**Hand-over after the visit to the contract-spraying co-operative**

They want an eight-rotor battery spraying drone for orchards and wet fields where tractors bog down. Members would take 60 a year, built to order.

- **Load:** 95 L of spray, with a rated payload of 120 kg. Full thrust must be at least 1.7 times the loaded weight, for gusts.
- **Mass:** 74 kg without packs, so four people can carry it.
- **Packs:** they already own them. Two per craft, each 330 x 120 x 275 mm high, 15 kg, plus a head that overhangs one long side with the connector under it; 18 cells, 30 Ah, 66.6 V nominal and 78 V full. One person swaps them between fills. 78 V is above the 60 V DC touch limit, so no live contact may be in reach.
- **Endurance:** 6 minutes of hover at full load, with a fifth of the charge left.
- **Spraying:** 20 L/min in total. Droplet size must change in flight without changing the rate.
- **Space:** ready to fly, it must be able to turn on the spot in a 5.2 m wide strip between hedge and truck. On the road it stands in a bay 1.6 x 1.6 m with 2.6 m headroom. One person packs it without tools, parting no hose or power lead.
- **Flying:** it follows the ground, senses hedges ahead and behind, and works at night.
- **Care:** pesticide, dust, sun and a daily hose-down. Draining the tank and cleaning the filter need no tools.
- **Price:** €25,000 without packs. They will accept a plainer material over a dearer one.

Our shop has machining, sheet metal, welding, composite lay-up and wiring. Our regular suppliers cover castings, forgings, extrusions, plastic and rubber moulding, thermoforming, printing, gears and surface treatment.

# The design

## What the load asks of each rotor

The target take-off mass is 74 + 30 + 120 = 224 kg. I size each rotor for twice its share: 2 x 224 x 9.81 / 8 = 549 N, so 550 N. My piece masses add up to about 85 kg, so I check hover at 235 kg, or 288 N a rotor.

## Eight rotors in a 5.2 m strip

| Choice | Taken | Alternative, and why it loses |
|---|---|---|
| Rotor planes | Alternately above and below the arms | One plane: 1,455 mm propellers span 5,257 mm with tips touching. Shrunk to 5.2 m with 50 mm tip gaps, the arms grow 323 mm and stand 2.61 m high when folded |
| Folding | Arms swing up | Down: the pod reaches 1,322 mm from a pin 966 mm above the floor |
| Packs | A tray on each side | On top: 15 kg lifted over a 1,040 mm crown; the trays' rims are at 666 mm |
| Droplets | Spinning discs | Pressure nozzles tie droplet size to flow |
| Arm tubes | Carbon, 0.84 kg | Aluminium of the same section: 1.47 kg, 5 kg more over eight arms |
| Hub plates | 7075 sheet | Carbon laminate saves about 2 kg, but costs more; the price aim decides |

The motors stand on a 1,575 mm radius, 1,205 mm apart. Neighbouring propellers overlap by 250 mm in plan, with 261 mm between their planes. The upper four turn anticlockwise and the lower four clockwise, so their torques cancel.

## Motor and propeller

At an assumed figure of merit of 0.72:

| | Thrust | Speed | Torque needed | Torque available |
|---|---|---|---|---|
| Loaded hover | 288 N | 1,800 rpm | 17.8 N m | 18 N m rated |
| Peak | 550 N | 2,500 rpm | 33.9 N m | 34 N m at 160 A |

The direct-drive outrunner needs no reducer. Its winding could give 40 N m, so the controller sets the limit. Two 6004 bearings carry the thrust. A collar and circlips locate them in both directions, so one motor serves upright and inverted.

A 0.42 kg blade with its mass centre near 0.29 m pulls 0.42 x 0.29 x 262² = 8.4 kN. The eye's net section is (50 - 16) x 14 = 476 mm², which gives 18 MPa; bending and the stress peak at the bush add to that and must be worked out before release. In hot, moist PA6-GF30 I estimate flutter at 2,750 rpm, against 2,500 in use: a tenth is too thin a margin against a thrown blade. The blades are therefore PA6/6T-GF35, a dearer nylon that takes up less water and then stays about twice as stiff. Flutter rises with the root of stiffness, to 2,750 x √2 = 3,900 rpm. They are moulded in two shots because the thick root would hold voids in one. They pivot on 10 mm shoulder screws, held in the hub below and a strap above.

## A joint that folds but carries 654 N m

The lever from motor to joint face is 1,575 - 386 = 1,189 mm, and 550 N x 1.189 m = 654 N m. At the socket's mouth the 50 x 44 mm tube sees 621 N m / 4,912 mm³ = 126 MPa. The strength of tube and glue, hot and in fatigue, has still to be set against that.

The hinge pin should not carry this. An M64 x 3 union sleeve draws the arm's socket against the hub's seat. Six turns free it, and a sprung leaf in a ratchet stops it backing off. The arm folds to 96°, where the same sleeve slides over two horns and locks it.

The seats stand between plates whose mid-planes are 67.5 mm apart. At the dowels the moment is 707 N m, so each plate takes 10.5 kN. If two 5 mm dowels took it all, the 3 mm lower plate would see 350 MPa in bearing. 7075 yields near 500 MPa, so it takes that once; fatigue at the dowel holes isn't worked out yet.

## Tank, pumps and discs

Below the filler's lower lip the tank holds about 35 L in its funnel and 68 L above, less 4 L of wall: 99 L. It hangs from the leg hoops on four M8 bolts. A manifold holds the filter and feeds two 12 L/min pumps, one for the front pair of discs and one for the rear.

Each 88 mm disc hangs under an upper rotor. At 6 L/min and 15,000 rpm it needs 0.1 kg/s x 0.044 m x 69 m/s = 0.30 N m; its motor is rated 0.33. Liquid passes through the motor's flange first and cools it.

## Standing, and carrying packs

Two bent hoops stand on skids 870 mm apart. Fully loaded, each leg carries 2,305 / 4 = 576 N. Each tray leaves 2.5 mm round the pack, which drops onto a port sold as finger-proof.

The handset stops the drives before anyone walks in among the blades. A start command sent by mistake would then catch whoever swaps a pack, so a red latching button, the start lock, sits in the canopy's side above each tray, about 350 mm in from the tray's outer rim. Pressed, it keeps all drives dead, and so does a broken lead. Twisting it free starts nothing: only the handset does, from outside the blades. The flight controller heeds the locks only while the drives stand still, so a twig can't stop them in flight.

## Materials and processes at 60 a year

Injection moulds are kept for pieces that repeat in each craft. Large or single pieces are formed, rotomoulded, printed or cut.

| Pieces | Material | Process and what it asks |
|---|---|---|
| Hub plates | 7075 | Laser-cut; dowel holes reamed |
| Hinge seats, sockets, sleeves, blade hubs | 7075 | Milled or turned; corner radii for the cutter |
| Motor carriers, bells, clamps | 6061 | Turned or milled; bearing and stator seats in one chucking |
| Motor shafts | Stainless 420 | Turned, hardened, ground |
| Blades | PA6/6T-GF35 | Two-shot moulding, parted on the camber line |
| Pod covers, connector boxes | ASA | Injection-moulded, with 2° draft |
| Atomizer stalks | PA6-GF30 | Injection-moulded round a sliding core |
| Canopy, skirt | ASA | Vacuum-formed, then routed |
| Tank | HDPE | Rotomoulded; blind threaded bosses spin-welded in |
| Manifold, caps, filters, shrouds, discs | PA12 | Printed from powder; inner ducts need no cores |
| Leg hoops, braces | 6061 | Tube, bent or coped, then welded |
| Trays | 5052 | Laser-cut; baskets folded |
| Feet, tee pads | EPDM | Pressed in moulds |

Bought parts include the carbon tubes, stators, magnet rings, controllers, bearings, pumps, atomizer motors, flowmeter, flight electronics, radars, camera, lamps, start locks and connectors.

## Leads and hoses through eight hinges

Loaded hover draws 8 x 3.36 kW / 0.9 / 66.6 V = 448 A. Each pack feeds two potted copper rings in the hub through 50 mm² leads. Each inlet is rated 500 A, or 700 A for 60 s, and carries half of that draw. Eight latched plugs feed the arms through 16 mm² wire. Each bundle passes inside the lock joint and lies in a loose coil in the tube, which gives the length that folding draws. Atomizer hoses and leads have a second loop in the pod for the stalk's swing.

## Building and servicing

1. Weld the hoops and fit the skids. Fit out the tank and slide it under the hoops.
2. Build up the lower hub deck, clamp it on the hoops and fit its power board.
3. Pin on each arm. The lock sleeve goes on over the tube's free end, so it precedes the motor.
4. Close the upper plate; add electronics, canopy, the side covers with their start locks, trays and, last, blades.

Four hanger bolts free the tank once its hoses and leads are parted. The filter comes out with its hand-screwed cap.

## Check against the brief

| Target | Verdict |
|---|---|
| 60 a year | The processes suit it; shop hours and suppliers' capacity are still to be worked out |
| 95 L, 120 kg | Volume met, 99 L; payload to be flight-tested |
| Thrust 1.7 x weight | 4,400 / 2,305 = 1.9 by calculation, if each pack can give 8 x 8.9 kW / 0.9 / 66.6 V / 2 = 594 A: the co-operative must tell us their limit; to be tested |
| 74 kg without packs | **Missed:** about 85 kg |
| Their packs, one-person swap | The body fits, with 2.5 mm round it; head, connector and latch must be measured on one of their packs. Each pack rises between two arm tubes with about 10 mm to spare at its inner corners, so the swap is to be tested |
| No live contact in reach | Not shown: blades lie 4 mm down in 6 mm slots, where the tapered standard test finger may touch them; if so, the port needs narrower slots |
| 6 min hover | 60 Ah x 0.8 / 448 A = 6.4 min with the spray gear off; its 41 A would make that 5.9 min, but it draws them only while spraying, and the 20 kg sprayed in the first minute already save 448 x (1 - (215 / 235)^1.5) = 56 A; the 7% in hand rests on the assumed figure of merit, so it isn't shown; to be tested |
| 20 L/min | Pumps rated 24; to be tested with hoses |
| Droplet size apart from rate | Separate disc and pump control; sizes to be tested |
| 5.2 m strip | Met, 4,605 mm |
| Road bay | Met, 1,372 x 1,340 mm and 2.29 m high |
| One person, no tools, nothing parted | No tools and nothing parted: met, as the coil gives 140 mm and folding draws 55; lifting the arms alone: to be tested |
| Ground following, hedges, night | Three radars, camera and two lamps; to be tested |
| Chemicals, dust, sun, hose-down | To be tested |
| Drain and filter without tools | Met, by a T-handled cock and a ribbed hand cap |
| €25,000 | Not costed; needs quotes and shop hours before release |

**Weak spots**

- Carbon hub plates recover only about 2 kg of the excess mass; lighter blades would be the next step. All blades together weigh 16 x 0.42 = 6.7 kg, so even both steps can't recover 11 kg: will the co-operative accept 85 kg, or 21 kg for each of four bearers?
- Motor torque has almost no reserve, in hover or at peak. The sums leave out what the lower propellers lose in the upper ones' wakes: that must be worked out, and a stronger motor and controller fitted if it eats the reserve.
- No blade has been spun, and flutter at 3,900 rpm is only an estimate. The blades need a shielded spin test up to flutter, hot and moist, on a faster drive than our motor, which ends at 45 x 78 = 3,510 rpm. Blades, arm joints, pack ports, fuses and start locks hold up the release.
- A hand-tightened sleeve may let the joint's lower edge lift slightly at peak thrust. Repeated lifting could crack the sleeve and cost an arm in flight, so the joint must first pass load cycles at 654 N m, not only hand-tight but with its sleeve backed off by the one ratchet tooth that the leaf allows, 3 mm / 20 = 0.15 mm.
- The tank has no baffles, so slosh needs flight tests; if the craft sways, baffles must be added.
- The main supply relies on the packs' own protection, and no button on the craft stops turning blades: the handset must. Against a burning lead each pack needs a fuse at its port. That is missed, and the model below has none. Still to be worked out are its rating, so that one alone carries hover's 448 A, its breaking capacity at 78 V, and room in the connector box for its holder and the bent 50 mm² leads.
- The start locks act through the flight controller's program. Each must be shown to hold all eight drives dead, and to be ignored while they turn.

design.py (build123d, millimetres) builds the pieces and their assembly, and ends with product, the parts list, where each made piece names the folder of its shop programs. Its other words: bodies: what moves as one, the first standing still; joins: how the copies of a body hold; joints: a tree, each at 0 in the pose drawn; stops: copies that meet at the end of a range; couples: gears, screws, belts and cables; cables: drawn only; order: each copy with the way it comes from, and how far; show: about six seconds of the product at work; limbs: a latch, tab or flap that bends as part of its piece; carries: the load of its use; yearly: how many are made in a year; spec: the ratings, loads, sizes and flows of such a product; drives: what moves each axis; tools: tool points with their payload; balances: it walks, flies, swims or balances. Part 1 of 5:

FILE: design.py
"""Eight-rotor spraying drone, 95 litres. The nose is -y; arm 1 points at -67.5 degrees, and the arms count anticlockwise."""

import functools
import itertools
import math

from build123d import *


# ---- Screws: ISO 261 pitch, ISO 273 clearance hole, tap drill
PITCH = {3: 0.5, 4: 0.7, 5: 0.8, 6: 1, 8: 1.25}
CLEAR = {3: 3.4, 4: 4.5, 5: 5.5, 6: 6.6, 8: 9}
CORE = {3: 2.5, 4: 3.3, 5: 4.2, 6: 5, 8: 6.8}
INSERT_HOLE = {4: 5, 5: 6}  # for heat-set inserts
INSERT_L = 8
LEAD_IN = 0.5

# ---- Skeleton
ARM_Z = 930  # the tubes' axes over the floor
ARMS = [-67.5 + 45 * k for k in range(8)]
UPRIGHT = (1, 3, 5, 7)
INVERTED = (0, 2, 4, 6)
JOINT_R = 386  # where socket and seat meet
ROTOR_R = 1575
PROP_R = 727.5
FOLD = 96  # past upright; the sleeve is then pushed down over the seat's horns

# ---- Hinge: x runs out along the arm from the joint face
PIN_X = -51
PIN_Z = 36
PIN_D = 8
PIN_PLAY = 0.04
PIN_HEAD_D = 13
PIN_HEAD_T = 3

# DIN 6799 size 6
CLIP_GROOVE_D = 6
CLIP_T = 0.7

SEAT_W = 74
SEAT_H = 64
SEAT_BACK = -118
SEAT_CHEEK = 10
SEAT_FRONT = 8
SEAT_BORE = 50
SEAT_CORNER = 8.5

# The nose carries the lock's thread, M64 x 3
NOSE_L = 34
NOSE_THREAD_L = 22
NOSE_NECK_D = 60
LOCK_D = 64
LOCK_PITCH = 3

BRIDGE_X = -74
BRIDGE_T = 6
EAR_R = 10

# The sleeve is pushed down over the horns when the arm is folded
HORN_X = -35
HORN_TOP = 65
HORN_PLAY = 0.6

SLOT_W = 24.2
SLOT_X = -64
SLOT_CORNER = 5.5
SEAT_WINDOW = (-88, 44, 30)  # centre, length, height
SEAT_HOLES = [(x, y) for x in (-110, -84) for y in (-32, 32)]
SEAT_TAP = 10

# They carry the arm's moment into the plates
SEAT_DOWELS = [(-97, y) for y in (-32, 32)]
SEAT_DOWEL_D = 5
SEAT_DOWEL_L = 12

# The dowels are bedded in retaining compound: it fills the play that the pattern needs, and leaves no stress in the 7075
SEAT_DOWEL_HOLE = 5.05
PLATE_DOWEL_HOLE = 5.15

TONGUE_W = 22
TONGUE_LOW = 19
TONGUE_TOP = 27.5
TONGUE_FILLET = 5.5
EYE_R = 9
HEEL_L = 20
HEEL_T = 9
BUSH_D = 10
BUSH_L = 9.5
BUSH_FLANGE_D = 15
BUSH_WALL = 1
SOCKET_D = 55
SOCKET_L = 60
SOCKET_FLOOR = 4
SOCKET_WAY = 34
WAY_BEVEL = 1.5

# The socket's collar, which the sleeve draws against the nose
JOINT_D = 59.4
JOINT_PLAY = 0.1
COLLAR_W = 38

# One from each side, so that the bore stays free for the plug
CROSS_PIN_X = 17
CROSS_PIN_D = 4
CROSS_PIN_L = 8

SLEEVE_D = 75
SLEEVE_FROM = -32
SLEEVE_STEP = 43
SLEEVE_TO = 56
SLEEVE_TAIL_D = 66
SLEEVE_BEVEL = 3
SLEEVE_THREAD = (-19, -1)
SLEEVE_MOUTH = LOCK_D + 0.5
SLEEVE_LAND_X = 5
SLEEVE_RECESS = (10, 27)
SLEEVE_RECESS_D = 69
SLEEVE_TRAVEL = 36  # six turns free it, then it is drawn back

# O-ring 56 x 2, squeezed an eighth: it holds the sleeve where it is put, drawn back or home
RING_CORD = 2
RING_X = 31
RING_GROOVE_D = 56
RING_GROOVE_W = 3

# The ratchet round the sleeve's mouth, and the leaf that catches in it
RATCHET_TEETH = 20
RATCHET_R = 35
RATCHET_L = 6
RATCHET_RAMP = 22
RATCHET_CORNER = 1.1
CATCH_T = 0.5
CATCH_W = 8
CATCH_TIP_W = 4
CATCH_FROM = -65
CATCH_SCREW_X = -60
CATCH_TO = -29
CATCH_TAB = 8
CATCH_BEND = 2
CATCH_ANGLE = 45
CATCH_PRELOAD = 0.3

TUBE_D = 50
TUBE_BORE = 44
GLUE_GAP = 0.4  # epoxy with 0.2 glass beads, over a glass ply: no carbon touches aluminium
TUBE_END = 45

# ---- Pod: the origin is on the tube's axis under the motor, z toward the propeller
POD_HOLE = 31  # the four clamp screws, each way from the motor's axis
POD_HOLES = [(x, y) for x in (-POD_HOLE, POD_HOLE) for y in (-POD_HOLE, POD_HOLE)]
CLAMP_T = 12
CLAMP_W = 74
CLAMP_GAP = 1
STRAP_EAR = 23
STRAP_FLANK = 26
STRAP_FOOT = 18
STRAP_TAP = 12

# A pin in each saddle enters tube and motor plate: it sets the rotor's axis and keeps the pod on
POD_PIN_D = 5
POD_PIN_L = 16

# The motor plate: stiff enough that the controller on its tail rings above the blades' passing
DECK_Z = 33
DECK_T = 5

BASE_Z = DECK_Z + DECK_T
WIRE_WAY = (-104, 40, 30)  # centre, length and width of the way from tube to controller
DECK_VENT_R = 55
DECK_VENT_D = 36
DECK_VENT_L = 68  # ahead and at the sides; the vent in the tail is round
COVER_WALL = 2
COVER_DRAFT = 2
COVER_EDGE = 3
COVER_FLOOR = -45
COVER_RIM = 60
COVER_SILL = 34  # under the controller
COVER_REAR = -130
COVER_FRONT = 82

# Half widths, and the slanted walls from the axis
COVER_HEAD = 82
COVER_TAIL = 61
COVER_CORNER = 83
COVER_SHOULDER = 88

COVER_KEEL = (22, 56)
COVER_CHINE = (76, -14)
COVER_CHIN = (79, -16)
COVER_VENT_X = 10
COVER_VENT_D = 7
HOSE_X = 60
HOSE_HOLE = 20
ESC_X = -113
ESC_L = 68
ESC_W = 100
ESC_H = 36
ESC_FINS = 8
ESC_HOLES = [(x, y) for x in (-116, -88) for y in (-44, 44)]

# The motor's plug goes up into the controller's floor, beside the tube
PHASE_AT = (-102, 31)
PHASE_PLUG = (34, 12, 28)
PHASE_IN = 12

# ---- Motor but for the bell
# ISO 15: 6004
BEARING_BORE = 20
BEARING_D = 42
BEARING_W = 12

BEARING_Z = (46, 80)
BEARING_SPRING = (35, 41.6, 0.5, 2)  # bore, outside, sheet and fitted height; 4 high when free
SHAFT_SPACER_D = 24
SPIGOT_D = 50
SPIGOT_H = 3
FOOT_D = 102
FOOT_T = 8
COLUMN_D = 64
COLUMN_WAIST_D = 50
COLUMN_HEAD = 9
STATOR_BORE = 50
CARRIER_TOP = 97
CARRIER_WAY = 37

# DIN 472 42 and DIN 471 20
BORE_CLIP_D = 44.5
BORE_CLIP_T = 1.75
SHAFT_CLIP_D = 19
SHAFT_CLIP_T = 1.2
CLIP_PLAY = 0.1

DOWEL_R = 28.5
DOWEL_D = 3
DOWEL_L = 12
STATOR_D = 135
STATOR_Z = 70
STATOR_H = 25
STATOR_TEETH = 36
STATOR_YOKE = (82, 94)
COIL_END = 5
MAGNET_D = 144.9
MAGNET_BORE = 136.4
MAGNET_IRON = 140.5
MAGNET_H = 28
MAGNETS = 42
BELL_D = 149
BELL_RIM = 63
BELL_TOP = 106
BELL_WEB = 3
BELL_SEAT_D = 145
BELL_ROOM_D = 141
BELL_BEVEL = 2
PAD_D = 62
PAD_TOP = 111
MAGNET_TOP = STATOR_Z + (STATOR_H + MAGNET_H) / 2
VENTS = 12
VENT_Z = 98.5
VENT_H = 3
VENT_CUTTER = 32
VENT_DEPTH = 6
SHAFT_END = 42
SHAFT_COLLAR_D = 26
PILOT_D = 16
PILOT_TOP = 115
SHAFT_WAY = 12
SHAFT_TAP = 16
PRESS = 0.03
STATOR_PLAY = 0.05  # for retaining compound: a press would pinch the bearing under it

# ---- Propeller
PIVOT_R = 50
PIVOT_SPOTS = [(-PIVOT_R, 0), (PIVOT_R, 0)]
HUB_W = 40
HUB_T = 11
HUB_WAIST_D = 60
HUB_HOLES = [(x, y) for x in (-11, 11) for y in (-21, 21)]
PILLAR_L = 40
PILLAR_W = 22
PILLAR_CORNER = 5
BLADE_EYE_R = 25
BLADE_EYE_T = 14
BLADE_EYE_END = 25
GATE_LAND = 0.2  # where the gate is cut off

# The blade's first shot: its share of the thickness, the skin round its eye and nose, and how far along the chord it reaches
CORE_SHARE = 0.36
CORE_SKIN = 4
CORE_CHORD = 0.68
CORE_STATIONS = 23

BLADE_BUSH_D = 16
THRUST_WASHER = (10.2, 20, 1.5)
WASHER_T = THRUST_WASHER[2]
BLADE_SPRING = (10.5, 21, 1, 2.6)  # DIN 137 B10: bore, outside, sheet and fitted height; 4.2 high when free
WAVE_GAP = BLADE_SPRING[3]

# ISO 7379
SHOULDER_D = 10
SHOULDER_L = 30
SHOULDER_THREAD = 13

# The shoulder stands in the hub, H7/h8, so that the blade's pull passes by the thread's relief; the thread's boss dips into the bell
SHOULDER_SEAT = 5
PIVOT_BOSS_D = 16
PIVOT_BOSS_HOLE = 17

PIVOT_BORE = SHOULDER_D + 0.05
BUSH_WAIST_D = 14.5
BUSH_WAIST_W = 2
HUB_TOP = PAD_TOP + HUB_T
SHOULDER_Z = HUB_TOP - SHOULDER_SEAT
PIVOT_BOSS_Z = SHOULDER_Z - SHOULDER_THREAD
BLADE_Z = HUB_TOP + WASHER_T + BLADE_EYE_T / 2
PILLAR_H = BLADE_EYE_T + 2 * WASHER_T + WAVE_GAP
CAP_W = 32
CAP_T = SHOULDER_L - SHOULDER_SEAT - PILLAR_H
CAMBER = 0.04
FOIL_STEPS = (0, 0.1, 0.33, 0.65, 1)
# from the pivot: station, leading edge, chord, pitch angle, thickness, height of the leading edge, thickness of the edges
BLADE_ROWS = [(22, 24.4, 48.8, 0, 13.6, 0, 13.2), (50, 25, 52, 8, 12, 1.5, 7), (85, 29, 75, 18, 11, 8, 2), (120, 34, 97, 21, 10.5, 12, 0.9),
              (200, 35, 90, 17, 10, 10, 0.9), (350, 32, 81, 11.5, 8.5, 5, 0.9), (480, 25, 70, 9, 6.5, 0, 0.9), (600, 11, 52, 7, 4, -5, 0.9),
              (PROP_R - PIVOT_R, -5, 30, 6, 2.2, -9, 0.9)]

# ---- Atomizer, in the pod's coordinates
FORK_REAR = -84
FORK_W = 42
FORK_T = 6
STALK_EYE_W = 22
GRIP_WASHER = (8.4, 40, 1)  # rubber, on each side of the stalk's eye
FORK_GAP = STALK_EYE_W + 2 * GRIP_WASHER[2]
KNUCKLE_BORE = 8.2
NECK_SLOT = (13, 5.5)  # length and depth of the slot for the DIN 603 bolt's square neck
KNUCKLE_Z = -80
KNUCKLE_R = 22
KNOB_D = 38
KNOB_T = 16
BRIGHT_D = 48
BRIGHT_T = 4
STALK_D = 40
STALK_WALL = 3
STALK_Z = -222
HOUSING_Z = -246
HOUSING_D = 64
HOUSING_BORE = 46
HOUSING_END = -328
FLANGE_D = 62
FLANGE_T = 17
FLANGE_WAY = 14
FLANGE_SCREW_R = 27.5
FLANGE_SCREWS = (45, 165, 285)
SPINNER_SCREW_R = 12.5
SHROUD_D = 96
SHROUD_H = 28
SHROUD_WALL = 3
FEED_X = 40
FEED_BORE = 5
FEED_TOP = 4

# On its way to the spout the liquid rises into a well in the flange and falls back over a weir: it cools the motor
SHROUD_WAY = 6
SHROUD_WAY_Z = -11
SPOUT_X = 15
RISER_X = 22
COOLER_X = (SPOUT_X + RISER_X) / 2
COOLER_D = 13
COOLER_PAD_D = 20
COOLER_CORNER = 3.5
WEIR = (1, 12, 8)

# O-ring 15 x 2 round the well: its bore, and its groove's width and depth
COOLER_RING = 15
COOLER_GROOVE = (2.7, 1.5)

# The anti-drip valve, M10 x 1
DRIP_D = 13
DRIP_H = 34
DRIP_THREAD = (10, 7)

SHROUD_Z = HOUSING_END - FLANGE_T
DISC_D = 88
DISC_T = 4
DISC_GROOVES = 36
DISC_Z = SHROUD_Z - SHROUD_H - 2
SPINNER_D = 46
SPINNER_H = 68
SPINDLE_D = 8
SPINDLE_FLAT = 3
LEAD_X = 23
CORE_DRAFT = 0.7

# ---- Hub
# Thrust pulls the lower plate and squeezes the upper
LOWER_T = 3
UPPER_T = 4

LOWER_Z = ARM_Z - SEAT_H / 2 - LOWER_T
UPPER_Z = ARM_Z + SEAT_H / 2

# From the centre
LOWER_FLAT = 314
LOWER_CORNER = 330
UPPER_FLAT = 304
UPPER_CORNER = 311
UPPER_NOSE = 282

HATCH_D = 150

# A hand's window over each arm's plug: from, to, and the spokes between them
HAND_WINDOW = (112, 218)
SPOKE_W = 40

POST_R = 262
POST_D = 10
POST_TAP = 10
CANOPY_SHEET = 3
CANOPY_WALL = 2.5
CANOPY_EDGE = 5

# Inside: from the centre, and height over the tubes' axes
CANOPY_FOOT = (321.5, -34)
CANOPY_EAVE = (315.5, 48)
CROWN_Z = 107

CROWN_FRONT = 160
CROWN_CORNER = 178
CROWN_SIDE = 146
WING_ROOT = (188, 66)
WING_EAVE = (316, 42)

# Centre of the round end, half width
GROOVE_FLOOR = (272, 50)
GROOVE_TOP = (216, 58)

# Closed-cell foam, squeezed and free, and the spacers that its screws seat on
GASKET_T = 2
GASKET_SHEET = 3
GASKET_STOP_D = 8

GROOVE_Z = SEAT_H / 2 + UPPER_T + GASKET_T
NOTCH_R = 288
NOTCH_W = 86
CANOPY_SCREW_R = 235
MAST_Y = -274
DIMPLE_Z = 53
DIMPLE_D = 50
DIMPLE_SLOPE = 35
MAST_D = 8
MAST_BORE = 4
MAST_FOOT_D = 26
MAST_FOOT_H = 16

# Set screws on two flats, and three screws under the foot, keep the compass looking ahead
MAST_SOCKET = (MAST_D + 0.1, 13)
MAST_FLAT = (3.4, 5)
MAST_SET_Z = 10.5
MAST_WAY = 6
MAST_SCREW_R = 8.5
MAST_TAP = 6
ANTENNA_HUB = (16, 6)

ANTENNA_D = 110
ANTENNA_Z = 1076
ANTENNA_H = 22
BEZEL_Z = 10
BEZEL_L = 112
BEZEL_H = 42
BEZEL_T = 9
LAMP_X = 36
LAMP_D = 25
LAMP_HOLE = 20
CAMERA_HOLE = 14
BEZEL_SCREW_X = 17

# The covers on the canopy's side walls; under each a hole lets the service lead in
SIDE_COVER = (156, 62)
SIDE_COVER_T = 2
SIDE_COVER_Z = 3
SIDE_SCREWS = [(-68, 21), (68, 21), (0, -22)]
SIDE_GASKET_WAY = (116, 30)
SERVICE_HOLE = 24

# The latching button in each side cover: its thread, its depth behind the seat, and its head's diameter and height
START_LOCK = (16, 28, 24, 14)

SKIRT_SHEET = 2
SKIRT_WALL = 1.8
SKIRT_DEPTH = 12
SKIRT_DISH = 304
SKIRT_FLAT = 326
SKIRT_NOSE = 342
SKIRT_CORNER = 346

# The dish is drawn thinner than the brim
SKIRT_SCREW_R = 309
SKIRT_EDGE = 6
SKIRT_BRIM = 2.1

BOARD_D = 292
BOARD_T = 1.6
BOARD_LIFT = 10
BOARD_HOLE_R = 138

# Inner and outer radius
BUS_T = 3
PLUS_BUS = (84, 104)
MINUS_BUS = (110, 130)

BOARD_Z = LOWER_Z + LOWER_T + BOARD_LIFT
BUS_Z = BOARD_Z + BOARD_T
POTTING_LIP = 3

# The circles of the board's connectors and fuses, under the hatch, and the angles at which they stand
JACK_R = 42
FUSE_R = 62
ATOMIZER_JACKS = (315, 45, 135, 245)
PUMP_JACKS = (75, 105)
POWER_JACK = 215
COMMAND_JACKS = (280, 350)

# Where the packs' leads come up
PACK_SOCKETS = (45, 135)
LEAD_R = 205

# Hole, bore and flange
LEAD_GROMMET = (45, 36, 54)
AUX_GROMMET = (20, 15, 24)

HOSE_R = 196  # where each atomizer's hose comes up under its arm's leads

# Each arm's leads are wrapped, and tied to a saddle between plug and hinge
WRAP_D = 21
TIE_R = 232
TIE_Z = 21.5
TIE_BAND = (4.8, 1.3)
TIE_SADDLE = (16, 18, 13)
TIE_FLOOR = 3
TIE_WAY_Z = 6.5

# The radio's stub aerials, under nose and tail; SMA, 1/4-36
AERIAL_X = 38
AERIAL_Y = 308
AERIAL_D = 9
AERIAL_L = 25
SMA = (6.35, 0.706, 10)

AUX_HOLE = (0, 175)  # leads to pumps and radars

# The flight controller's rubber mounts and shelf
MOUNT_R = 92
MOUNT_H = 15
SHELF_T = 2
SHELF_W = 150

# length, width, height, and the spoke of the upper plate that each module stands on
MODULE_R = 135
MODULES = {"Power module": (70, 44, 20, 180), "CAN hub": (74, 52, 16, 90), "Radio": (84, 58, 24, 0), "Spray controller": (74, 52, 18, 270)}
PILOT = (92, 62, 22)  # the flight controller
EAR = 6  # from a module's case to its screws
SOCKET_PITCH = 14

# ---- Landing gear
LEG_D = 25
LEG_WALL = 3
SKID_WALL = 2
LEG_Y = 240
LEG_TOP = 862
LEG_BEND = 110
LEG_LEAN = 6.5
SKID_X = 435
SKID_Z = 22
SKID_L = 1320
BRACE_D = 20
BRACE_WALL = 3
BRACE_Z = 77
TEE_D = 33
TEE_L = 50
TEE_H = 38
TEE_SEAT = 14
TEE_BOLT_Z = 27
TEE_PAD = (26, 48)  # rubber, under each tee
TUBE_PLAY = 0.1
FOOT_L = 74
FOOT_NECK_D = 31
FOOT_BULB = 30
FOOT_END = 10
FOOT_BORE = LEG_D - 0.7
SADDLE_X = 180
SADDLE_L = 48
SADDLE_W = 54
SADDLE_SCREW_X = -12
SADDLE_SCREW_Y = 20
HANGER_BOLT_X = 17
HANGER_EAR = 28
LEG_CLAMPS = (455, 627)  # along the leg from the skid
LEG_CLAMP_T = 10
LEG_CLAMP_W = 46
LEG_CLAMP_H = 20
LEG_CLAMP_SCREW = 18

# ---- Battery trays, for packs of 275 x 120 x 330
# Heights along the leg
BACK_T = 3
BACK_HALF = 274
BACK_FROM = 462
BACK_TO = 655
BACK_TAIL = 418

BACK_WINDOWS = [(y, v, 66, 58) for y in (-128, 128) for v in (512, 600)]
BASKET_T = 2
BASKET_BEND = 2
BASKET_X = 686
BASKET_HALF = 186
BASKET_TOP = 666
BASKET_LIP = 574
TAB_W = 26
TAB_HOLES = (480, 560, 635)
SIDE_WINDOWS = [[(592, 617), (655, 617), (655, 645), (592, 645)], [(592, 556), (655, 582), (655, 598), (592, 598)],
                [(478, 612), (510, 612), (510, 645), (478, 645)],
                [(478, 511), (510, 524), (510, 575), (478, 575)], [(428, 490), (464, 505), (464, 575), (428, 575)],
                [(418, 600), (464, 600), (464, 645), (418, 645)]]
SIDE_HOLES = [(438, 655), (435, 588), (489, 600), (519, 524), (544, 533), (585, 548)]
END_WINDOWS = [(-135 + 54 * k, 622) for k in range(6)]
END_WINDOW = (38, 50)
PACK_L = 330
PACK_W = 120
PACK_PLAY = 2.5
GUIDE_X = 551
GUIDE_W = 62
GUIDE_Z = 536
GUIDE_H = BASKET_TOP - GUIDE_Z
GUIDE_LEDGE = (18, 10)
GUIDE_RAIL = 24
GUIDE_CORNER = 5.5
GUIDE_DRAIN = 11  # between ledge and cheek
GUIDE_BEVEL = 5
GUIDE_BEVEL_TO = 57
GUIDE_CHEEK = 7
GUIDE_LEAD = (5, 7)
GUIDE_SCREWS = [(side * u, v) for side in (-1, 1) for u, v in ((25, 30), (25, 104), (52, 116))]
GUIDE_T = BASKET_HALF - BASKET_T - PACK_L / 2 - PACK_PLAY
BOX_W = 150
BOX_FROM = 520
BOX_STEP = 640
BOX_TO = 712
BOX_DEPTH = 98
BOX_SHALLOW = 78
BOX_WALL = 3
BOX_DRAFT = 2
BOX_EDGE = 5
LUG_W = 16
LUG_T = 4
BOX_SCREWS = [(side * (BOX_W + LUG_W) / 2, v) for side in (-1, 1) for v in (535, 640)]
PORT_X = 66
PORT_L = 84
PORT_W = 30
PORT_T = 5

# Each blade stands in a slot of its own, 4 under the port's top
PORT_SLOT = (6, 15, 18)
PORT_PITCH = 8
PORT_BLADE = (3, 12, 14)
PORT_BAR = 6

# M20 x 1.5, for the pack's leads and the link between the packs
GLAND_D = 20
GLAND_H = 27
GLAND_SPOTS = [(u, 672) for u in (-36, 36, 0)]

# ---- Tank
TANK_WALL = 4
TANK_EDGE = 16
BOSS_EDGE = 10
WELL_EDGE = 8
TANK_BLEND = 5
TANK_ROWS = [(380, 84, 84), (590, 298, 314), (792, 258, 314), (833, 220, 268)]  # height, half width, half length
TANK_FLOOR = TANK_ROWS[0][0]
TANK_ROOF = TANK_ROWS[-1][0]
BEAD_Z = 680
BEAD_W = 44
BEAD_DEPTH = 7
BEAD_L = 520
ROOF_BEAD_Y = 80

# The middle of the cap's top
FILLER_AT = (0, -366, 806)
FILLER_LEAN = 15

CAP_D = 186
CAP_H = 48
CAP_WALL = 4
CAP_RIBS = 24
NECK_D = 158
NECK_PITCH = 8
NECK_H = 50

# The cap's thread
RIDGE_H = 3
RIDGE_FOOT = 4
RIDGE_CREST = 2
RIDGE_TURNS = 2
RIDGE_DROP = 24
RIDGE_PLAY = 0.5

BULGE_D = 188
BULGE_L = 150
MOUTH_D = 134
WELL_D = 212
BOSS_W = 116
BOSS_L = 220
BOSS_H = 104
BOSS_Z = 578
BOSS_Y = (-414, 344)
RADAR_W = 80
RADAR_T = 22
RADAR_SCREW = 28
SUMP_D = 34
SUMP_Y = 40
SUMP_HOLES = [(x, SUMP_Y + y) for x in (-32, 32) for y in (-26, 26)]

# Blind HDPE bosses, each round a stainless nut, are spin-welded flush into the wall: diameter and length
TANK_NUTS = {5: (15, 15), 6: (18, 17), 8: (28, 17)}
TANK_NUT_FLOOR = 3.5
TANK_NUT_CONE = 3

# On the roof, so that no hose joint lies in the hub
SPLITTERS = [(-107, -150), (-140, -10)]
SPLITTER_D = 19
SPLITTER_REACH = 24
SPLITTER_PITCH = 6
SPLITTER_EAR = (20, 4)

# The cap's air inlet
VALVE_D = 22
VALVE_STEM = 3
VALVE_HOLE = 3
VALVE_HOLE_R = 7

# The manifold: a flange, a bowl round the filter, and a duct to both pumps
MANIFOLD_W = 82
MANIFOLD_T = 10
SUMP_GASKET_D = 52
SUMP_GASKET_T = 2.4
DUCT_W = 32
DUCT_H = 26
DUCT_WALL = 4
BOWL_D = 56
BOWL_BORE = 48
BOWL_H = 70
FILTER_D = 38
FILTER_SEAT = (5, 9)

# The bowl's cap has the filler's thread, and an O-ring 43 x 3 on its spigot
BOWL_CAP_H = 31
BOWL_SPIGOT = 10
BOWL_RING = 43
FILTER_SINK = 3

# G1/4: the drain cock
COCK_THREAD = (13.157, 1.337, 9)
COCK_L = 33
COCK_BORE = 8
COCK_BALL = (11.2, 16)
COCK_STEM = 5

PUMP_X = 38
PUMP_Y = -46
PUMP_D = 64
PUMP_L = 88
PUMP_DROP = 50
PUMP_INLET = 16
PUMP_SCREWS = [(-33, -26), (33, 26)]
PUMP_EAR = 5
SUMP_WASHER_T = 3

# O-ring 19 x 3
PUMP_RING = 19
WET_CORD = 3
WET_GROOVE_W = 4
PUMP_GROOVE_DEPTH = 2.3

TERRAIN_Y = 130
METER_AT = (-152, -342, 532)
METER_D = 46
METER_L = 124
METER_NUTS = (-196, -142)
METER_NUT_Z = 606
SPARE_SPOTS = [(213, z) for z in (625, 712)]  # two more bosses in the front wall, left free

LOW = (Align.CENTER, Align.CENTER, Align.MIN)
HIGH = (Align.CENTER, Align.CENTER, Align.MAX)


def tan(angle):
    return math.tan(math.radians(angle))


def polar(r, angle):
    return r * math.cos(math.radians(angle)), r * math.sin(math.radians(angle))


def tangent(centre, r, point, side):
    """Where a line from the point touches the circle: anticlockwise (1) or clockwise (-1) of the nearest spot."""
    u, v = point[0] - centre[0], point[1] - centre[1]
    du, dv = polar(r, math.degrees(math.atan2(v, u) + side * math.acos(r / math.hypot(u, v))))
    return centre[0] + du, centre[1] + dv


def facing(at, way):
    """The place at a point whose z looks that way."""
    return Plane(at, z_dir=way).location


def outline(points, plane=Plane.XY, radius=0):
    with BuildSketch(plane) as flat:
        with BuildLine():
            Polyline(*points, close=True)
        make_face()
        if radius:
            fillet(flat.vertices(), radius)
    return flat.sketch


def half_section(points):
    """For a turned piece: (radius, height) round one half of its section."""
    return outline(points, Plane.XZ)


def both_sides(points):
    return [*points, *[(-u, v) for u, v in reversed(points) if u]]


def tapped(size, depth):
    """A blind thread at the current places, with the tap drill three pitches further."""
    Hole(size / 2, depth)
    Hole(CORE[size] / 2, depth + 3 * PITCH[size])


def facet(turn, low, high):
    """A plane that looks out at that angle, through two points (distance from the axis, height)."""
    (r0, z0), (r1, z1) = low, high
    return Plane((*polar(r0, turn), z0), z_dir=(*polar(z1 - z0, turn), r0 - r1))


def level(z, way=1):
    return Plane((0, 0, z), z_dir=(0, 0, way))


def hewn(planes, inset=0):
    """The faceted body that lies behind all these planes."""
    with BuildPart() as body:
        Box(1600, 1600, 1600)
        for plane in planes:
            split(bisect_by=plane.offset(-inset), keep=Keep.BOTTOM)
    return body.part


def octagon(flat, corner):
    """The hub's plan: flats between the arms, corners cut square to them."""
    with BuildSketch() as plan:
        RegularPolygon(flat, 8, major_radius=False, rotation=22.5)
        RegularPolygon(corner, 8, major_radius=False, mode=Mode.INTERSECT)
    return plan.sketch


def on_arms(points):
    return [(Rot(0, 0, turn) * Pos(r, t)).position for turn in ARMS for r, t in points]


# ======== Blades

def eased(rows, x):
    """A row between the given ones, on curves that never overshoot them."""
    k = max(i for i, row in enumerate(rows[:-1]) if row[0] <= x)
    rate = lambda i, j: (rows[i + 1][j] - rows[i][j]) / (rows[i + 1][0] - rows[i][0])

    def slope(i, j):
        p, q = rate(max(i - 1, 0), j), rate(min(i, len(rows) - 2), j)
        return 2 * p * q / (p + q) if p * q > 0 else 0

    h = rows[k + 1][0] - rows[k][0]
    t = (x - rows[k][0]) / h
    return [(1 + 2 * t) * (1 - t) ** 2 * rows[k][j] + t * (1 - t) ** 2 * h * slope(k,
        j) + t * t * (3 - 2 * t) * rows[k + 1][j] + t * t * (t - 1) * h * slope(k + 1, j) for j in range(len(rows[0]))]


BLADE_STATIONS = [eased(BLADE_ROWS, BLADE_ROWS[0][0] + (BLADE_ROWS[-1][0] - BLADE_ROWS[0][0]) * k / 28) for k in range(29)]


def foil_point(row, u, side):
    """The point at the fraction u of the chord: on the back (1), the face (-1) or the camber line (0)."""
    x, lead, chord, angle, thick, z, edge = row
    half = 1.54 * (thick - edge) * math.sqrt(u * (1 - u) ** 3) + edge / 2  # thickest at the quarter chord
    camber = 4 * CAMBER * chord * u * (1 - u) * min(angle / BLADE_ROWS[-1][3], 1)
    across, drop = polar(u * chord, angle)
    return Vector(x, lead - across, z - drop + camber + side * half)


def foil_line(row, side):
    return Edge.make_spline([foil_point(row, u, side) for u in FOIL_STEPS], parameters=[u ** 0.8 for u in FOIL_STEPS])


def foil(row):
    back, face = foil_line(row, 1), foil_line(row, -1)
    return Wire([back, Edge.make_line(back @ 1, face @ 1), face, Edge.make_line(face @ 0, back @ 0)])


def make_blade_bush():
    """Moulded into the blade's eye, which keys into its waist."""
    with BuildPart() as bush:
        Cylinder(BLADE_BUSH_D / 2, BLADE_EYE_T)
        Cylinder(BLADE_BUSH_D / 2, BUSH_WAIST_W, mode=Mode.SUBTRACT)
        Cylinder(BUSH_WAIST_D / 2, BUSH_WAIST_W)
        Hole(PIVOT_BORE / 2)
    return bush.part


def core_foil(row):
    """Toward the root, where the trailing edge is blunt, it reaches further back."""
    nose, blunt = CORE_SKIN / row[2], min(1, row[6] / BLADE_ROWS[1][6])
    tail = CORE_CHORD + (1 - nose - CORE_CHORD) * blunt
    back, face = ([foil_point(row, nose + (tail - nose) * k / 3, side * CORE_SHARE) for k in range(4)] for side in (1, -1))
    return Wire.make_polygon(back + face[::-1])


def blade_eye(r, thick):
    with BuildPart() as eye:
        with BuildSketch():
            Circle(r)
            Rectangle(2 * r, 2 * r, align=(Align.MIN, Align.CENTER))
        extrude(amount=thick / 2, both=True, taper=2)
        split(bisect_by=Plane.YZ.offset(BLADE_EYE_END), keep=Keep.BOTTOM)
        split(bisect_by=Plane.YZ.offset(GATE_LAND - r))
    return eye.part


@functools.cache
def core_body():
    with BuildPart() as core:
        add(blade_eye(BLADE_EYE_R - CORE_SKIN, CORE_SHARE * BLADE_EYE_T + 0.4))
        add(Solid.make_loft([core_foil(row) for row in BLADE_STATIONS[:CORE_STATIONS]], ruled=True))
    return core.part


@functools.cache
def blade_body():
    with BuildPart() as blade:
        add(blade_eye(BLADE_EYE_R, BLADE_EYE_T))
        add(Solid.make_loft([foil(row) for row in BLADE_STATIONS]))
        Hole(PIVOT_BORE / 2)
    return blade.part


def make_core_ccw():
    """Moulded round the bush. In one shot the blade's thick root would hold voids, so it is moulded in two of the same nylon"""
    with BuildPart() as core:
        add(core_body())
        add(make_blade_bush(), mode=Mode.SUBTRACT)
        Hole(PIVOT_BORE / 2)
    return core.part


@functools.cache
def make_blade_ccw():
    """The second shot, which fuses with the core. 
    At 2500 rpm the eye carries 8.4 kN, with 18 MPa in its net section."""
    with BuildPart() as blade:
        add(blade_body())
        add(core_body(), mode=Mode.SUBTRACT)
        add(make_blade_bush(), mode=Mode.SUBTRACT)
    return blade.part


def make_core_cw():
    with BuildPart() as core:
        add(mirror(make_core_ccw(), Plane.XZ, mode=Mode.PRIVATE))
    return core.part


def make_blade_cw():
    with BuildPart() as blade:
        add(mirror(make_blade_ccw(), Plane.XZ, mode=Mode.PRIVATE))
    return blade.part


# ======== Pod cover

def cover_body(inset=0, rim=COVER_RIM):
    """The head round the motor and the narrower tail round the tube, on one keel."""
    wall = lambda turn, r: facet(turn, (r - (COVER_RIM - COVER_FLOOR) * tan(COVER_DRAFT), COVER_FLOOR), (r, COVER_RIM))
    keel = [level(COVER_FLOOR, -1), level(rim + inset), facet(0, (COVER_KEEL[1], COVER_FLOOR), COVER_CHIN),
            *[facet(turn, (COVER_KEEL[0], COVER_FLOOR), COVER_CHINE) for turn in (90, -90)]]
    head = [wall(0, COVER_FRONT), *[wall(side * turn, r) for side in (1, -1)
                                    for turn, r in ((45, COVER_CORNER), (90, COVER_HEAD), (125, COVER_SHOULDER))]]
    tail = [wall(180, -COVER_REAR), wall(90, COVER_TAIL), wall(-90, COVER_TAIL), wall(0, 10)]
    with BuildPart() as body:
        add(hewn(keel + head + tail[:1], inset))
        add(hewn(keel + tail, inset))
        if inset < COVER_EDGE:
            fillet(body.edges().filter_by(lambda edge: edge.center().Z < rim - 1).filter_by(lambda edge: not edge.is_interior), COVER_EDGE - inset)
    return body.part


def cover_notch():
    """The way for the tube and the controller through the rear wall."""
    with BuildPart() as notch:
        with BuildSketch(Plane.YZ.offset(COVER_REAR - 5)):
            Circle(TUBE_D / 2 + 0.5)
            add(outline(both_sides([(TUBE_D / 2 + 0.5, 0), (TUBE_D / 2 + 2, COVER_SILL), (ESC_W / 2 + 1, COVER_SILL),
                                    (ESC_W / 2 + 3, COVER_RIM + 10)])))
        extrude(amount=15)
    return notch.part


@functools.cache
def make_pod_cover():
    with BuildPart() as cover:
        add(cover_body())
        add(cover_body(COVER_WALL, COVER_RIM + 1), mode=Mode.SUBTRACT)
        add(cover_notch(), mode=Mode.SUBTRACT)
        with Locations((-POD_HOLE, 0, COVER_FLOOR), (POD_HOLE, 0, COVER_FLOOR)):
            Hole(CLEAR[5] / 2, 2 * COVER_WALL)
        with Locations((COVER_VENT_X, 0, COVER_FLOOR)):
            Hole(COVER_VENT_D / 2, 2 * COVER_WALL)
    return cover.part


def make_spray_cover():
    """The same moulding, drilled for the atomizer's hose and lead; the hole also drains it."""
    with BuildPart() as cover:
        add(make_pod_cover())
        with Locations((HOSE_X, 0, COVER_FLOOR - 1)):
            Cylinder(HOSE_HOLE / 2, 25, align=LOW, mode=Mode.SUBTRACT)
    return cover.part


# ======== Canopy and skirt: the origin is on the hub's axis, at the tubes' height

def groove(more):
    with BuildPart() as scoop:
        slope = (GROOVE_FLOOR[0] - GROOVE_FLOOR[1] - GROOVE_TOP[0] + GROOVE_TOP[1]) / (CROWN_Z - GROOVE_Z)
        for z in (GROOVE_Z - more, CROWN_Z + 10):
            f = (z - GROOVE_Z) / (CROWN_Z - GROOVE_Z)
            r, half = (a + (b - a) * f for a, b in zip(GROOVE_FLOOR, GROOVE_TOP))
            with BuildSketch(Plane.XY.offset(z)):
                with Locations((r + 100 - more * (math.hypot(1, slope) - 1), 0)):
                    SlotCenterToCenter(200, 2 * (half + more))
        loft(ruled=True)
        fillet(scoop.edges().group_by(Axis.Z)[0], more + CANOPY_WALL + 4)
    return scoop.part


@functools.cache
def canopy_core(inset=CANOPY_EDGE):
    """Sharp-edged, and smaller than the canopy's inside by the radius of its edges."""
    walls = [facet(45 * k, CANOPY_FOOT, CANOPY_EAVE) for k in range(8)]
    roof = [facet(45 * k, CANOPY_EAVE, (CROWN_CORNER if k % 2 else CROWN_FRONT, CROWN_Z)) for k in range(8) if k % 4]
    wing = [facet(180, (-CROWN_SIDE, CROWN_Z), (-WING_ROOT[0], WING_ROOT[1])).reverse(),
            facet(180, (-WING_ROOT[0], WING_ROOT[1]), (-WING_EAVE[0], WING_EAVE[1])).reverse(),
            facet(112.5, (0, 0), (0, 1)), facet(-112.5, (0, 0), (0, 1))]
    with BuildPart() as body:
        add(hewn([*walls, *roof, level(CROWN_Z), level(CANOPY_FOOT[1] - 20, -1)], inset))
        with PolarLocations(0, 2):
            add(hewn(wing, -inset), mode=Mode.SUBTRACT)
        with PolarLocations(0, 8, ARMS[0]):
            add(groove(inset), mode=Mode.SUBTRACT)
        with Locations((0, MAST_Y, DIMPLE_Z - inset)):
            floor = DIMPLE_D / 2 + inset * tan(45 - DIMPLE_SLOPE / 2)
            Cone(floor, floor + 40 * tan(DIMPLE_SLOPE), 40, align=LOW, mode=Mode.SUBTRACT)
    return body.part


def canopy_body(grow=0):
    """The canopy's inside, which is the forming tool; grown by the wall, its outside."""
    with BuildPart() as body:
        add(canopy_core())
        offset(amount=CANOPY_EDGE + grow)
    return body.part


MAST_SCREWS = [polar(MAST_SCREW_R, 120 * k) for k in range(3)]
NOSE_WALL = facet(-90, CANOPY_FOOT, CANOPY_EAVE)
NOSE = Plane(NOSE_WALL.origin + (0, (CANOPY_FOOT[0] - CANOPY_EAVE[0]) * (BEZEL_Z - CANOPY_FOOT[1]) / (CANOPY_EAVE[1] - CANOPY_FOOT[1]),
                                 BEZEL_Z - CANOPY_FOOT[1]), (1, 0, 0), NOSE_WALL.z_dir).offset(CANOPY_WALL)
SIDE_WALL = Plane(Rot(0, 0, 90) * NOSE.location * Pos(0, SIDE_COVER_Z - BEZEL_Z))
NOSE_HOLES = [(-LAMP_X, LAMP_HOLE), (LAMP_X, LAMP_HOLE), (0, CAMERA_HOLE), (-BEZEL_SCREW_X, CLEAR[3]), (BEZEL_SCREW_X, CLEAR[3])]


def notch_plan():
    with BuildSketch() as plan:
        with Locations((NOTCH_R + 50, 0)):
            SlotCenterToCenter(100, NOTCH_W)
    return plan.sketch


def make_canopy():
    with BuildPart() as canopy:
        add(canopy_body(CANOPY_WALL))
        add(canopy_body(), mode=Mode.SUBTRACT)
        split(bisect_by=level(CANOPY_FOOT[1]))
        with BuildSketch():
            with PolarLocations(0, 8, ARMS[0]):
                add(notch_plan())
            with PolarLocations(CANOPY_SCREW_R, 8, ARMS[0]):
                Circle(CLEAR[4] / 2)
            with Locations((0, MAST_Y)):
                Circle(MAST_WAY / 2)
                with Locations(*MAST_SCREWS):
                    Circle(CLEAR[3] / 2)
        extrude(amount=CROWN_Z, both=True, mode=Mode.SUBTRACT)
        with BuildSketch(NOSE):
            for x, d in NOSE_HOLES:
                with Locations((x, 0)):
                    Circle(d / 2)
        with BuildSketch(*[Plane(side * SIDE_WALL.location) for side in SIDES]):
            Circle(SERVICE_HOLE / 2)
            with Locations(*SIDE_SCREWS):
                Circle(CLEAR[4] / 2)
        extrude(amount=2 * CANOPY_WALL, both=True, mode=Mode.SUBTRACT)
    return canopy.part


def make_side_cover():
    with BuildPart() as cover:
        with BuildSketch():
            RectangleRounded(*SIDE_COVER, 5)
        extrude(amount=SIDE_COVER_T)
        with Locations(*SIDE_SCREWS):
            Hole(CLEAR[4] / 2)
        Hole(START_LOCK[0] / 2 + 0.15)
    return cover.part


def make_start_lock():
    """Pressed, it keeps the drives dead until it is twisted free. The origin is in its seat on the side cover."""
    across, deep, head, high = START_LOCK
    with BuildPart() as lock:
        Cylinder(head / 2, high, align=LOW)
        fillet(lock.edges().group_by(Axis.Z)[-1], 2)
        Cylinder(across / 2, deep, align=HIGH)
    return lock.part


def make_side_gasket():
    with BuildPart() as gasket:
        with BuildSketch():
            RectangleRounded(*SIDE_COVER, 5)
            RectangleRounded(*SIDE_GASKET_WAY, 5, mode=Mode.SUBTRACT)
            with Locations(*SIDE_SCREWS):
                Circle(GASKET_STOP_D / 2, mode=Mode.SUBTRACT)
        extrude(amount=GASKET_SHEET)
    return gasket.part


# ======== Tank: the origin is on the floor under the hub

FILLER = Pos(FILLER_AT) * Rot(FILLER_LEAN, 0, 0)
NECK_TOP = -CAP_WALL - GASKET_T


def ridge(r, way, z):
    """The filler's thread on a wall of that radius, outward (1) or inward (-1); it climbs from z."""
    slant = (RIDGE_FOOT - RIDGE_CREST) / 2 / RIDGE_H
    section = [(r - way, z - RIDGE_FOOT / 2 - slant), (r + way * RIDGE_H, z - RIDGE_CREST / 2), (r + way * RIDGE_H, z + RIDGE_CREST / 2),
               (r - way, z + RIDGE_FOOT / 2 + slant)]
    quarter = Solid.sweep(half_section(section).face(), Edge.make_helix(NECK_PITCH, NECK_PITCH / 4, r, (0, 0, z)), is_frenet=True)
    return [Pos(0, 0, k * NECK_PITCH / 4) * Rot(0, 0, 90 * k) * quarter for k in range(4 * RIDGE_TURNS)]


@functools.cache
def tank_body(inset=0):
    """The tank's outside; inset by the wall, its inside."""
    sides = [facet(90 * k, (low[1 + k % 2], low[0] - TANK_FLOOR), (high[1 + k % 2], high[0] - TANK_FLOOR))
             for low, high in zip(TANK_ROWS, TANK_ROWS[1:]) for k in range(4)]
    shoulder, blend = FILLER * Pos(0, 0, NECK_TOP - NECK_H - inset) * Rot(0, 0, 90), TANK_BLEND + inset
    with BuildPart() as tank:
        with Locations((0, 0, TANK_FLOOR)):
            add(hewn([*sides, level(0, -1), level(TANK_ROOF - TANK_FLOOR)], inset))
        fillet(tank.edges(), TANK_EDGE - inset)
        with BuildPart() as bulge:
            with Locations(shoulder):
                Cylinder(BULGE_D / 2 - inset, 2 * (BULGE_L - 2 * inset))
            fillet(bulge.edges().filter_by(GeomType.CIRCLE).sort_by(Axis.Z)[0], BOSS_EDGE - inset)
        fillet(tank.edges(Select.NEW), blend)
        with BuildPart(mode=Mode.SUBTRACT) as well:
            with Locations(shoulder):
                Cylinder(WELL_D / 2 + inset, 2 * BULGE_L, align=LOW)
            fillet(well.edges().filter_by(GeomType.CIRCLE).sort_by(Axis.Z)[0], blend)
        fillet(tank.edges(Select.NEW), WELL_EDGE - inset)
        with Locations(shoulder * Pos(0, 0, NECK_H)):
            Cylinder(NECK_D / 2 - inset, NECK_H + 10, align=HIGH)
        fillet(tank.edges(Select.NEW), 1 + inset)
        fillet(tank.faces().sort_by_distance(FILLER.position)[0].edges(), 3)
        if not inset:
            add([FILLER * piece for piece in ridge(NECK_D / 2, 1, NECK_TOP - RIDGE_DROP)])
        for y in BOSS_Y:  # a boss for each radar
            with BuildPart() as boss:
                with Locations((0, y - math.copysign(BOSS_L / 2, y), BOSS_Z)):
                    Box(BOSS_W - 2 * inset, BOSS_L - 2 * inset, BOSS_H - 2 * inset)
                fillet(boss.edges(), BOSS_EDGE - inset)
            fillet(tank.edges(Select.NEW), blend)
        (z0, x0, _), (z1, x1, _) = TANK_ROWS[1:3]
        flank = Plane((x0 + (x1 - x0) * (BEAD_Z - z0) / (z1 - z0), 0, BEAD_Z), (0, 1, 0), (z1 - z0, 0, x0 - x1))
        floor = BEAD_W - 2 * BEAD_DEPTH + 2 * inset * tan(22.5)
        with BuildSketch(*[Plane(Rot(0, 0, turn) * flank.offset(-BEAD_DEPTH - inset).location) for turn in (0, 180)]):  # a stiffening bead along each side
            SlotOverall(BEAD_L - BEAD_W + floor, floor)
        extrude(amount=2 * BEAD_DEPTH, taper=-45, mode=Mode.SUBTRACT)
        with BuildSketch(Plane.YZ):  # and two across the roof
            with Locations(*[(y, TANK_ROOF - BEAD_DEPTH - inset) for y in (-ROOF_BEAD_Y, ROOF_BEAD_Y)]):
                Trapezoid(floor + 4 * BEAD_DEPTH, 2 * BEAD_DEPTH, 45, rotation=180, align=(Align.CENTER, Align.MAX))
        extrude(amount=TANK_ROWS[1][1], both=True, mode=Mode.SUBTRACT)
    return tank.part


HANGER_NUTS = [Pos(side * (SADDLE_X + HANGER_BOLT_X), y, TANK_ROOF) for side in (-1, 1) for y in (-LEG_Y, LEG_Y)]
SUMP_NUTS = [facing((x, y, TANK_FLOOR), (0, 0, -1)) for x, y in SUMP_HOLES]
RADAR_NUTS = [facing((x, y, BOSS_Z), (0, y, 0)) for y in BOSS_Y for x in (-RADAR_SCREW, RADAR_SCREW)]
BRACKET_NUTS = [facing((x, -TANK_ROWS[1][2], METER_NUT_Z), (0, -1, 0)) for x in METER_NUTS]
SPLITTER_NUTS = [Pos(x + SPLITTER_EAR[0], y, TANK_ROOF) for x, y in SPLITTERS]
SPARE_NUTS = [facing((x, -TANK_ROWS[1][2], z), (0, -1, 0)) for x, z in SPARE_SPOTS]
TANK_INSERTS = {8: HANGER_NUTS, 6: SUMP_NUTS, 5: RADAR_NUTS + BRACKET_NUTS + SPLITTER_NUTS + SPARE_NUTS}


def make_tank_insert(size):
    """Its cone fuses with the wall, and its floor keeps the liquid from the thread."""
    across, length = TANK_NUTS[size]
    rim, pilot = across / 2 + TANK_NUT_CONE, across / 2
    with BuildPart() as insert:
        revolve(half_section([(0, 0), (rim, 0), (pilot, pilot - rim), (pilot, 1 - length), (pilot - 1, -length), (0, -length)]))
        Hole(size / 2, length - TANK_NUT_FLOOR)
    return insert.part


def make_tank():
    with BuildPart() as tank:
        add(tank_body())
        add(tank_body(TANK_WALL), mode=Mode.SUBTRACT)
        for size, places in TANK_INSERTS.items():
            with Locations(*places):
                CounterSinkHole(TANK_NUTS[size][0] / 2, TANK_NUTS[size][0] / 2 + TANK_NUT_CONE, TANK_WALL + 1, 90)
        with Locations(FILLER * Pos(0, 0, NECK_TOP)):
            Hole(MOUTH_D / 2, 2 * TANK_WALL)
        with Locations((0, SUMP_Y, TANK_FLOOR)):
            Hole(SUMP_D / 2, 2 * TANK_WALL)
    return tank.part


# ======== Hinge

def horn_plan():
    """What fits inside the sleeve's mouth when the arm is folded."""
    mouth = Pos(PIN_X, PIN_Z) * Rot(0, 0, FOLD) * Pos(SLEEVE_FROM - PIN_X, -PIN_Z)
    with BuildSketch() as plan:
        with Locations((mouth.position.X, 0)):
            Circle(SLEEVE_MOUTH / 2 - HORN_PLAY)
        split(bisect_by=Plane.YZ.offset(HORN_X), keep=Keep.BOTTOM)
    return plan.sketch

@functools.cache
def make_hinge_seat():
    front = -NOSE_L
    with BuildPart() as seat:
        with Locations((front, 0, 0)):
            Box(front - SEAT_BACK, SEAT_W, SEAT_H, align=(Align.MAX, Align.CENTER, Align.CENTER))
        with BuildSketch(Plane.XZ):  # the ears
            with Locations((PIN_X, PIN_Z)):
                Circle(EAR_R)
                Rectangle(2 * EAR_R, PIN_Z - SEAT_H / 2, align=(Align.CENTER, Align.MAX))
            add(outline([(PIN_X, 0), (HORN_X, 0), (HORN_X, PIN_Z + EAR_R), (PIN_X, PIN_Z + EAR_R)]))
        extrude(amount=SEAT_W / 2, both=True)
        extrude(horn_plan(), HORN_TOP)
        with BuildSketch(Plane.XY.offset(SEAT_H / 2 - BRIDGE_T)):  # the room between the cheeks
            with Locations((front - SEAT_FRONT, 0)):
                RectangleRounded(200, SEAT_W - 2 * SEAT_CHEEK, SEAT_CORNER, align=(Align.MAX, Align.CENTER))
        extrude(amount=-SEAT_H, mode=Mode.SUBTRACT)
        with BuildSketch():
            with Locations((BRIDGE_X, 0)):
                RectangleRounded(200, SEAT_W - 2 * SEAT_CHEEK, SLOT_CORNER, align=(Align.MAX, Align.CENTER))
        extrude(amount=SEAT_H, mode=Mode.SUBTRACT)
        with BuildSketch(Plane.XZ):
            with Locations((SEAT_WINDOW[0], 0)):
                RectangleRounded(*SEAT_WINDOW[1:], SEAT_CORNER)
        extrude(amount=SEAT_W, both=True, mode=Mode.SUBTRACT)
        revolve(outline([(x, r) for r, x in [(0, front), *SEAT_NOSE, (0, 0)]]), Axis.X)
        with Locations(facing((0, 0, 0), (1, 0, 0))):
            Hole(SEAT_BORE / 2, NOSE_L + SEAT_FRONT + SEAT_CORNER)
            Cone(SEAT_BORE / 2, SEAT_BORE / 2 + 1, 1, align=HIGH, mode=Mode.SUBTRACT)
        with BuildSketch(Plane.XY.offset(TONGUE_LOW - 1)):
            with Locations((SLOT_X, 0)):
                RectangleRounded(100, SLOT_W, SLOT_CORNER, align=(Align.MIN, Align.CENTER))
        extrude(amount=SEAT_H, mode=Mode.SUBTRACT)
        with Locations(facing((PIN_X, 0, PIN_Z), (0, 1, 0))):
            Hole(PIN_D / 2)
        with Locations(*[facing((x, y, side * SEAT_H / 2), (0, 0, side)) for x, y in SEAT_HOLES for side in (1, -1)]):
            tapped(5, SEAT_TAP)
        with Locations(*SEAT_DOWELS):
            Hole(SEAT_DOWEL_HOLE / 2)
        with Locations((front, CATCH_Y, 0)):  # the catch's channel
            Box(front - SEAT_WINDOW[0], SEAT_CHEEK, CATCH_W + 0.2, align=(Align.MAX, Align.MIN, Align.CENTER), mode=Mode.SUBTRACT)
        with Locations(facing((CATCH_SCREW_X, CATCH_Y, 0), (0, 1, 0))):
            Hole(1.5, SEAT_CHEEK)
    return seat.part


CATCH_Y = RATCHET_R - CATCH_PRELOAD
THREAD_BEVEL = (LOCK_D - NOSE_NECK_D) / 2
SEAT_NOSE = [(NOSE_NECK_D / 2, -NOSE_L), (NOSE_NECK_D / 2, -NOSE_THREAD_L), (LOCK_D / 2, -NOSE_THREAD_L), (LOCK_D / 2, -THREAD_BEVEL),
             (NOSE_NECK_D / 2, 0)]
SOCKET_OUT = [(JOINT_D / 2, 0), (JOINT_D / 2, COLLAR_W), (SOCKET_D / 2, COLLAR_W), (SOCKET_D / 2, SOCKET_L - 1), (SOCKET_D / 2 - 1, SOCKET_L)]
SOCKET_IN = [((TUBE_D + GLUE_GAP) / 2 + LEAD_IN, SOCKET_L), ((TUBE_D + GLUE_GAP) / 2, SOCKET_L - LEAD_IN), ((TUBE_D + GLUE_GAP) / 2, SOCKET_FLOOR),
             (SOCKET_WAY / 2 + WAY_BEVEL, SOCKET_FLOOR), (SOCKET_WAY / 2, SOCKET_FLOOR - WAY_BEVEL), (SOCKET_WAY / 2, WAY_BEVEL),
             (SOCKET_WAY / 2 + WAY_BEVEL, 0)]


def tongue_side():
    """The heel's face lands on the seat's bridge when the arm is folded."""
    pin, drop = (PIN_X, PIN_Z), PIN_Z - SEAT_H / 2
    heel = lambda u, v: tuple((Pos(pin) * Rot(0, 0, 90 - FOLD) * Pos(u - drop, v)).position)[:2]
    throat, root, knee = heel(0, math.sqrt(EYE_R ** 2 - drop ** 2)), (PIN_X + 13, TONGUE_TOP), (PIN_X + 9, TONGUE_LOW)
    with BuildSketch(Plane.XZ) as side:
        with BuildLine():
            Polyline(throat, heel(0, HEEL_L), heel(HEEL_T, HEEL_L), root, (0, TONGUE_TOP), (0, TONGUE_LOW), knee, tangent(pin, EYE_R, knee, -1))
            ThreePointArc(tangent(pin, EYE_R, knee, -1), (PIN_X - EYE_R, PIN_Z), throat)
        make_face()
        fillet([side.vertices().sort_by_distance(corner)[0] for corner in (throat, root)], TONGUE_FILLET)
    return side.sketch


def make_arm_socket():
    with BuildPart() as socket:
        revolve(outline([(x, r) for r, x in SOCKET_OUT + SOCKET_IN]), Axis.X)
        with BuildSketch(Plane.YZ.offset(RING_X)):
            Circle(JOINT_D)
            Circle(RING_GROOVE_D / 2, mode=Mode.SUBTRACT)
        extrude(amount=RING_GROOVE_W / 2, both=True, mode=Mode.SUBTRACT)
        extrude(tongue_side(), TONGUE_W / 2, both=True)
        with Locations(facing((PIN_X, 0, PIN_Z), (0, 1, 0))):
            Hole(BUSH_D / 2)
        with Locations(facing((CROSS_PIN_X, 0, 0), (0, 1, 0))):
            Hole(CROSS_PIN_D / 2)
    return socket.part


SLEEVE_OUT = [(SLEEVE_D / 2 - 1, SLEEVE_FROM), (SLEEVE_D / 2, SLEEVE_FROM + 1), (SLEEVE_D / 2, SLEEVE_STEP - SLEEVE_BEVEL),
              (SLEEVE_D / 2 - SLEEVE_BEVEL, SLEEVE_STEP),
              (SLEEVE_TAIL_D / 2, SLEEVE_STEP), (SLEEVE_TAIL_D / 2, SLEEVE_TO - 1), (SLEEVE_TAIL_D / 2 - 1, SLEEVE_TO)]
SLEEVE_BORE = JOINT_D + JOINT_PLAY
TAIL_BORE = SOCKET_D + JOINT_PLAY
SLEEVE_IN = [(TAIL_BORE / 2, SLEEVE_TO), (TAIL_BORE / 2, COLLAR_W + 0.4), (TAIL_BORE / 2 + 0.4, COLLAR_W), (SLEEVE_BORE / 2, COLLAR_W),
             (SLEEVE_BORE / 2, SLEEVE_RECESS[1] + 1), (SLEEVE_BORE / 2 + LEAD_IN, SLEEVE_RECESS[1]), (SLEEVE_RECESS_D / 2, SLEEVE_RECESS[1]),
             (SLEEVE_RECESS_D / 2, SLEEVE_RECESS[0]), (SLEEVE_BORE / 2 + LEAD_IN, SLEEVE_RECESS[0]), (SLEEVE_BORE / 2, SLEEVE_RECESS[0] - 1),
             (SLEEVE_BORE / 2, SLEEVE_LAND_X + 1), (SLEEVE_BORE / 2 + LEAD_IN, SLEEVE_LAND_X), (SLEEVE_MOUTH / 2, SLEEVE_LAND_X),
             (SLEEVE_MOUTH / 2, SLEEVE_THREAD[1]), (LOCK_D / 2, SLEEVE_THREAD[1]), (LOCK_D / 2, SLEEVE_THREAD[0]),
             (SLEEVE_MOUTH / 2, SLEEVE_THREAD[0] - 0.25), (SLEEVE_MOUTH / 2, SLEEVE_FROM + 1), (SLEEVE_MOUTH / 2 + 1, SLEEVE_FROM)]


def ratchet_gap():
    """A steep flank, a floor as wide as the catch's tip, and a ramp that lifts it while the sleeve is tightened."""
    flank, foot, out = -CATCH_TIP_W / 2 - RATCHET_CORNER, CATCH_TIP_W / 2, SLEEVE_D / 2
    return [(out, flank), (RATCHET_R, flank), (RATCHET_R, foot), (out, foot + (out - RATCHET_R) / tan(RATCHET_RAMP))]


def make_lock_sleeve():
    """A union nut: it screws onto the seat's nose, and its shoulder clamps the socket's face against it. Its axis is z. Finely knurled"""
    with BuildSketch() as gap:
        add(outline(ratchet_gap()[::-1]))
        fillet(gap.vertices().sort_by_distance(ratchet_gap()[1])[0], RATCHET_CORNER)
    with BuildPart() as sleeve:
        revolve(half_section(SLEEVE_OUT + SLEEVE_IN))
        with BuildSketch(Plane.XY.offset(SLEEVE_FROM)):
            with PolarLocations(0, RATCHET_TEETH):
                add(gap.sketch)
        extrude(amount=RATCHET_L, mode=Mode.SUBTRACT)
    return sleeve.part
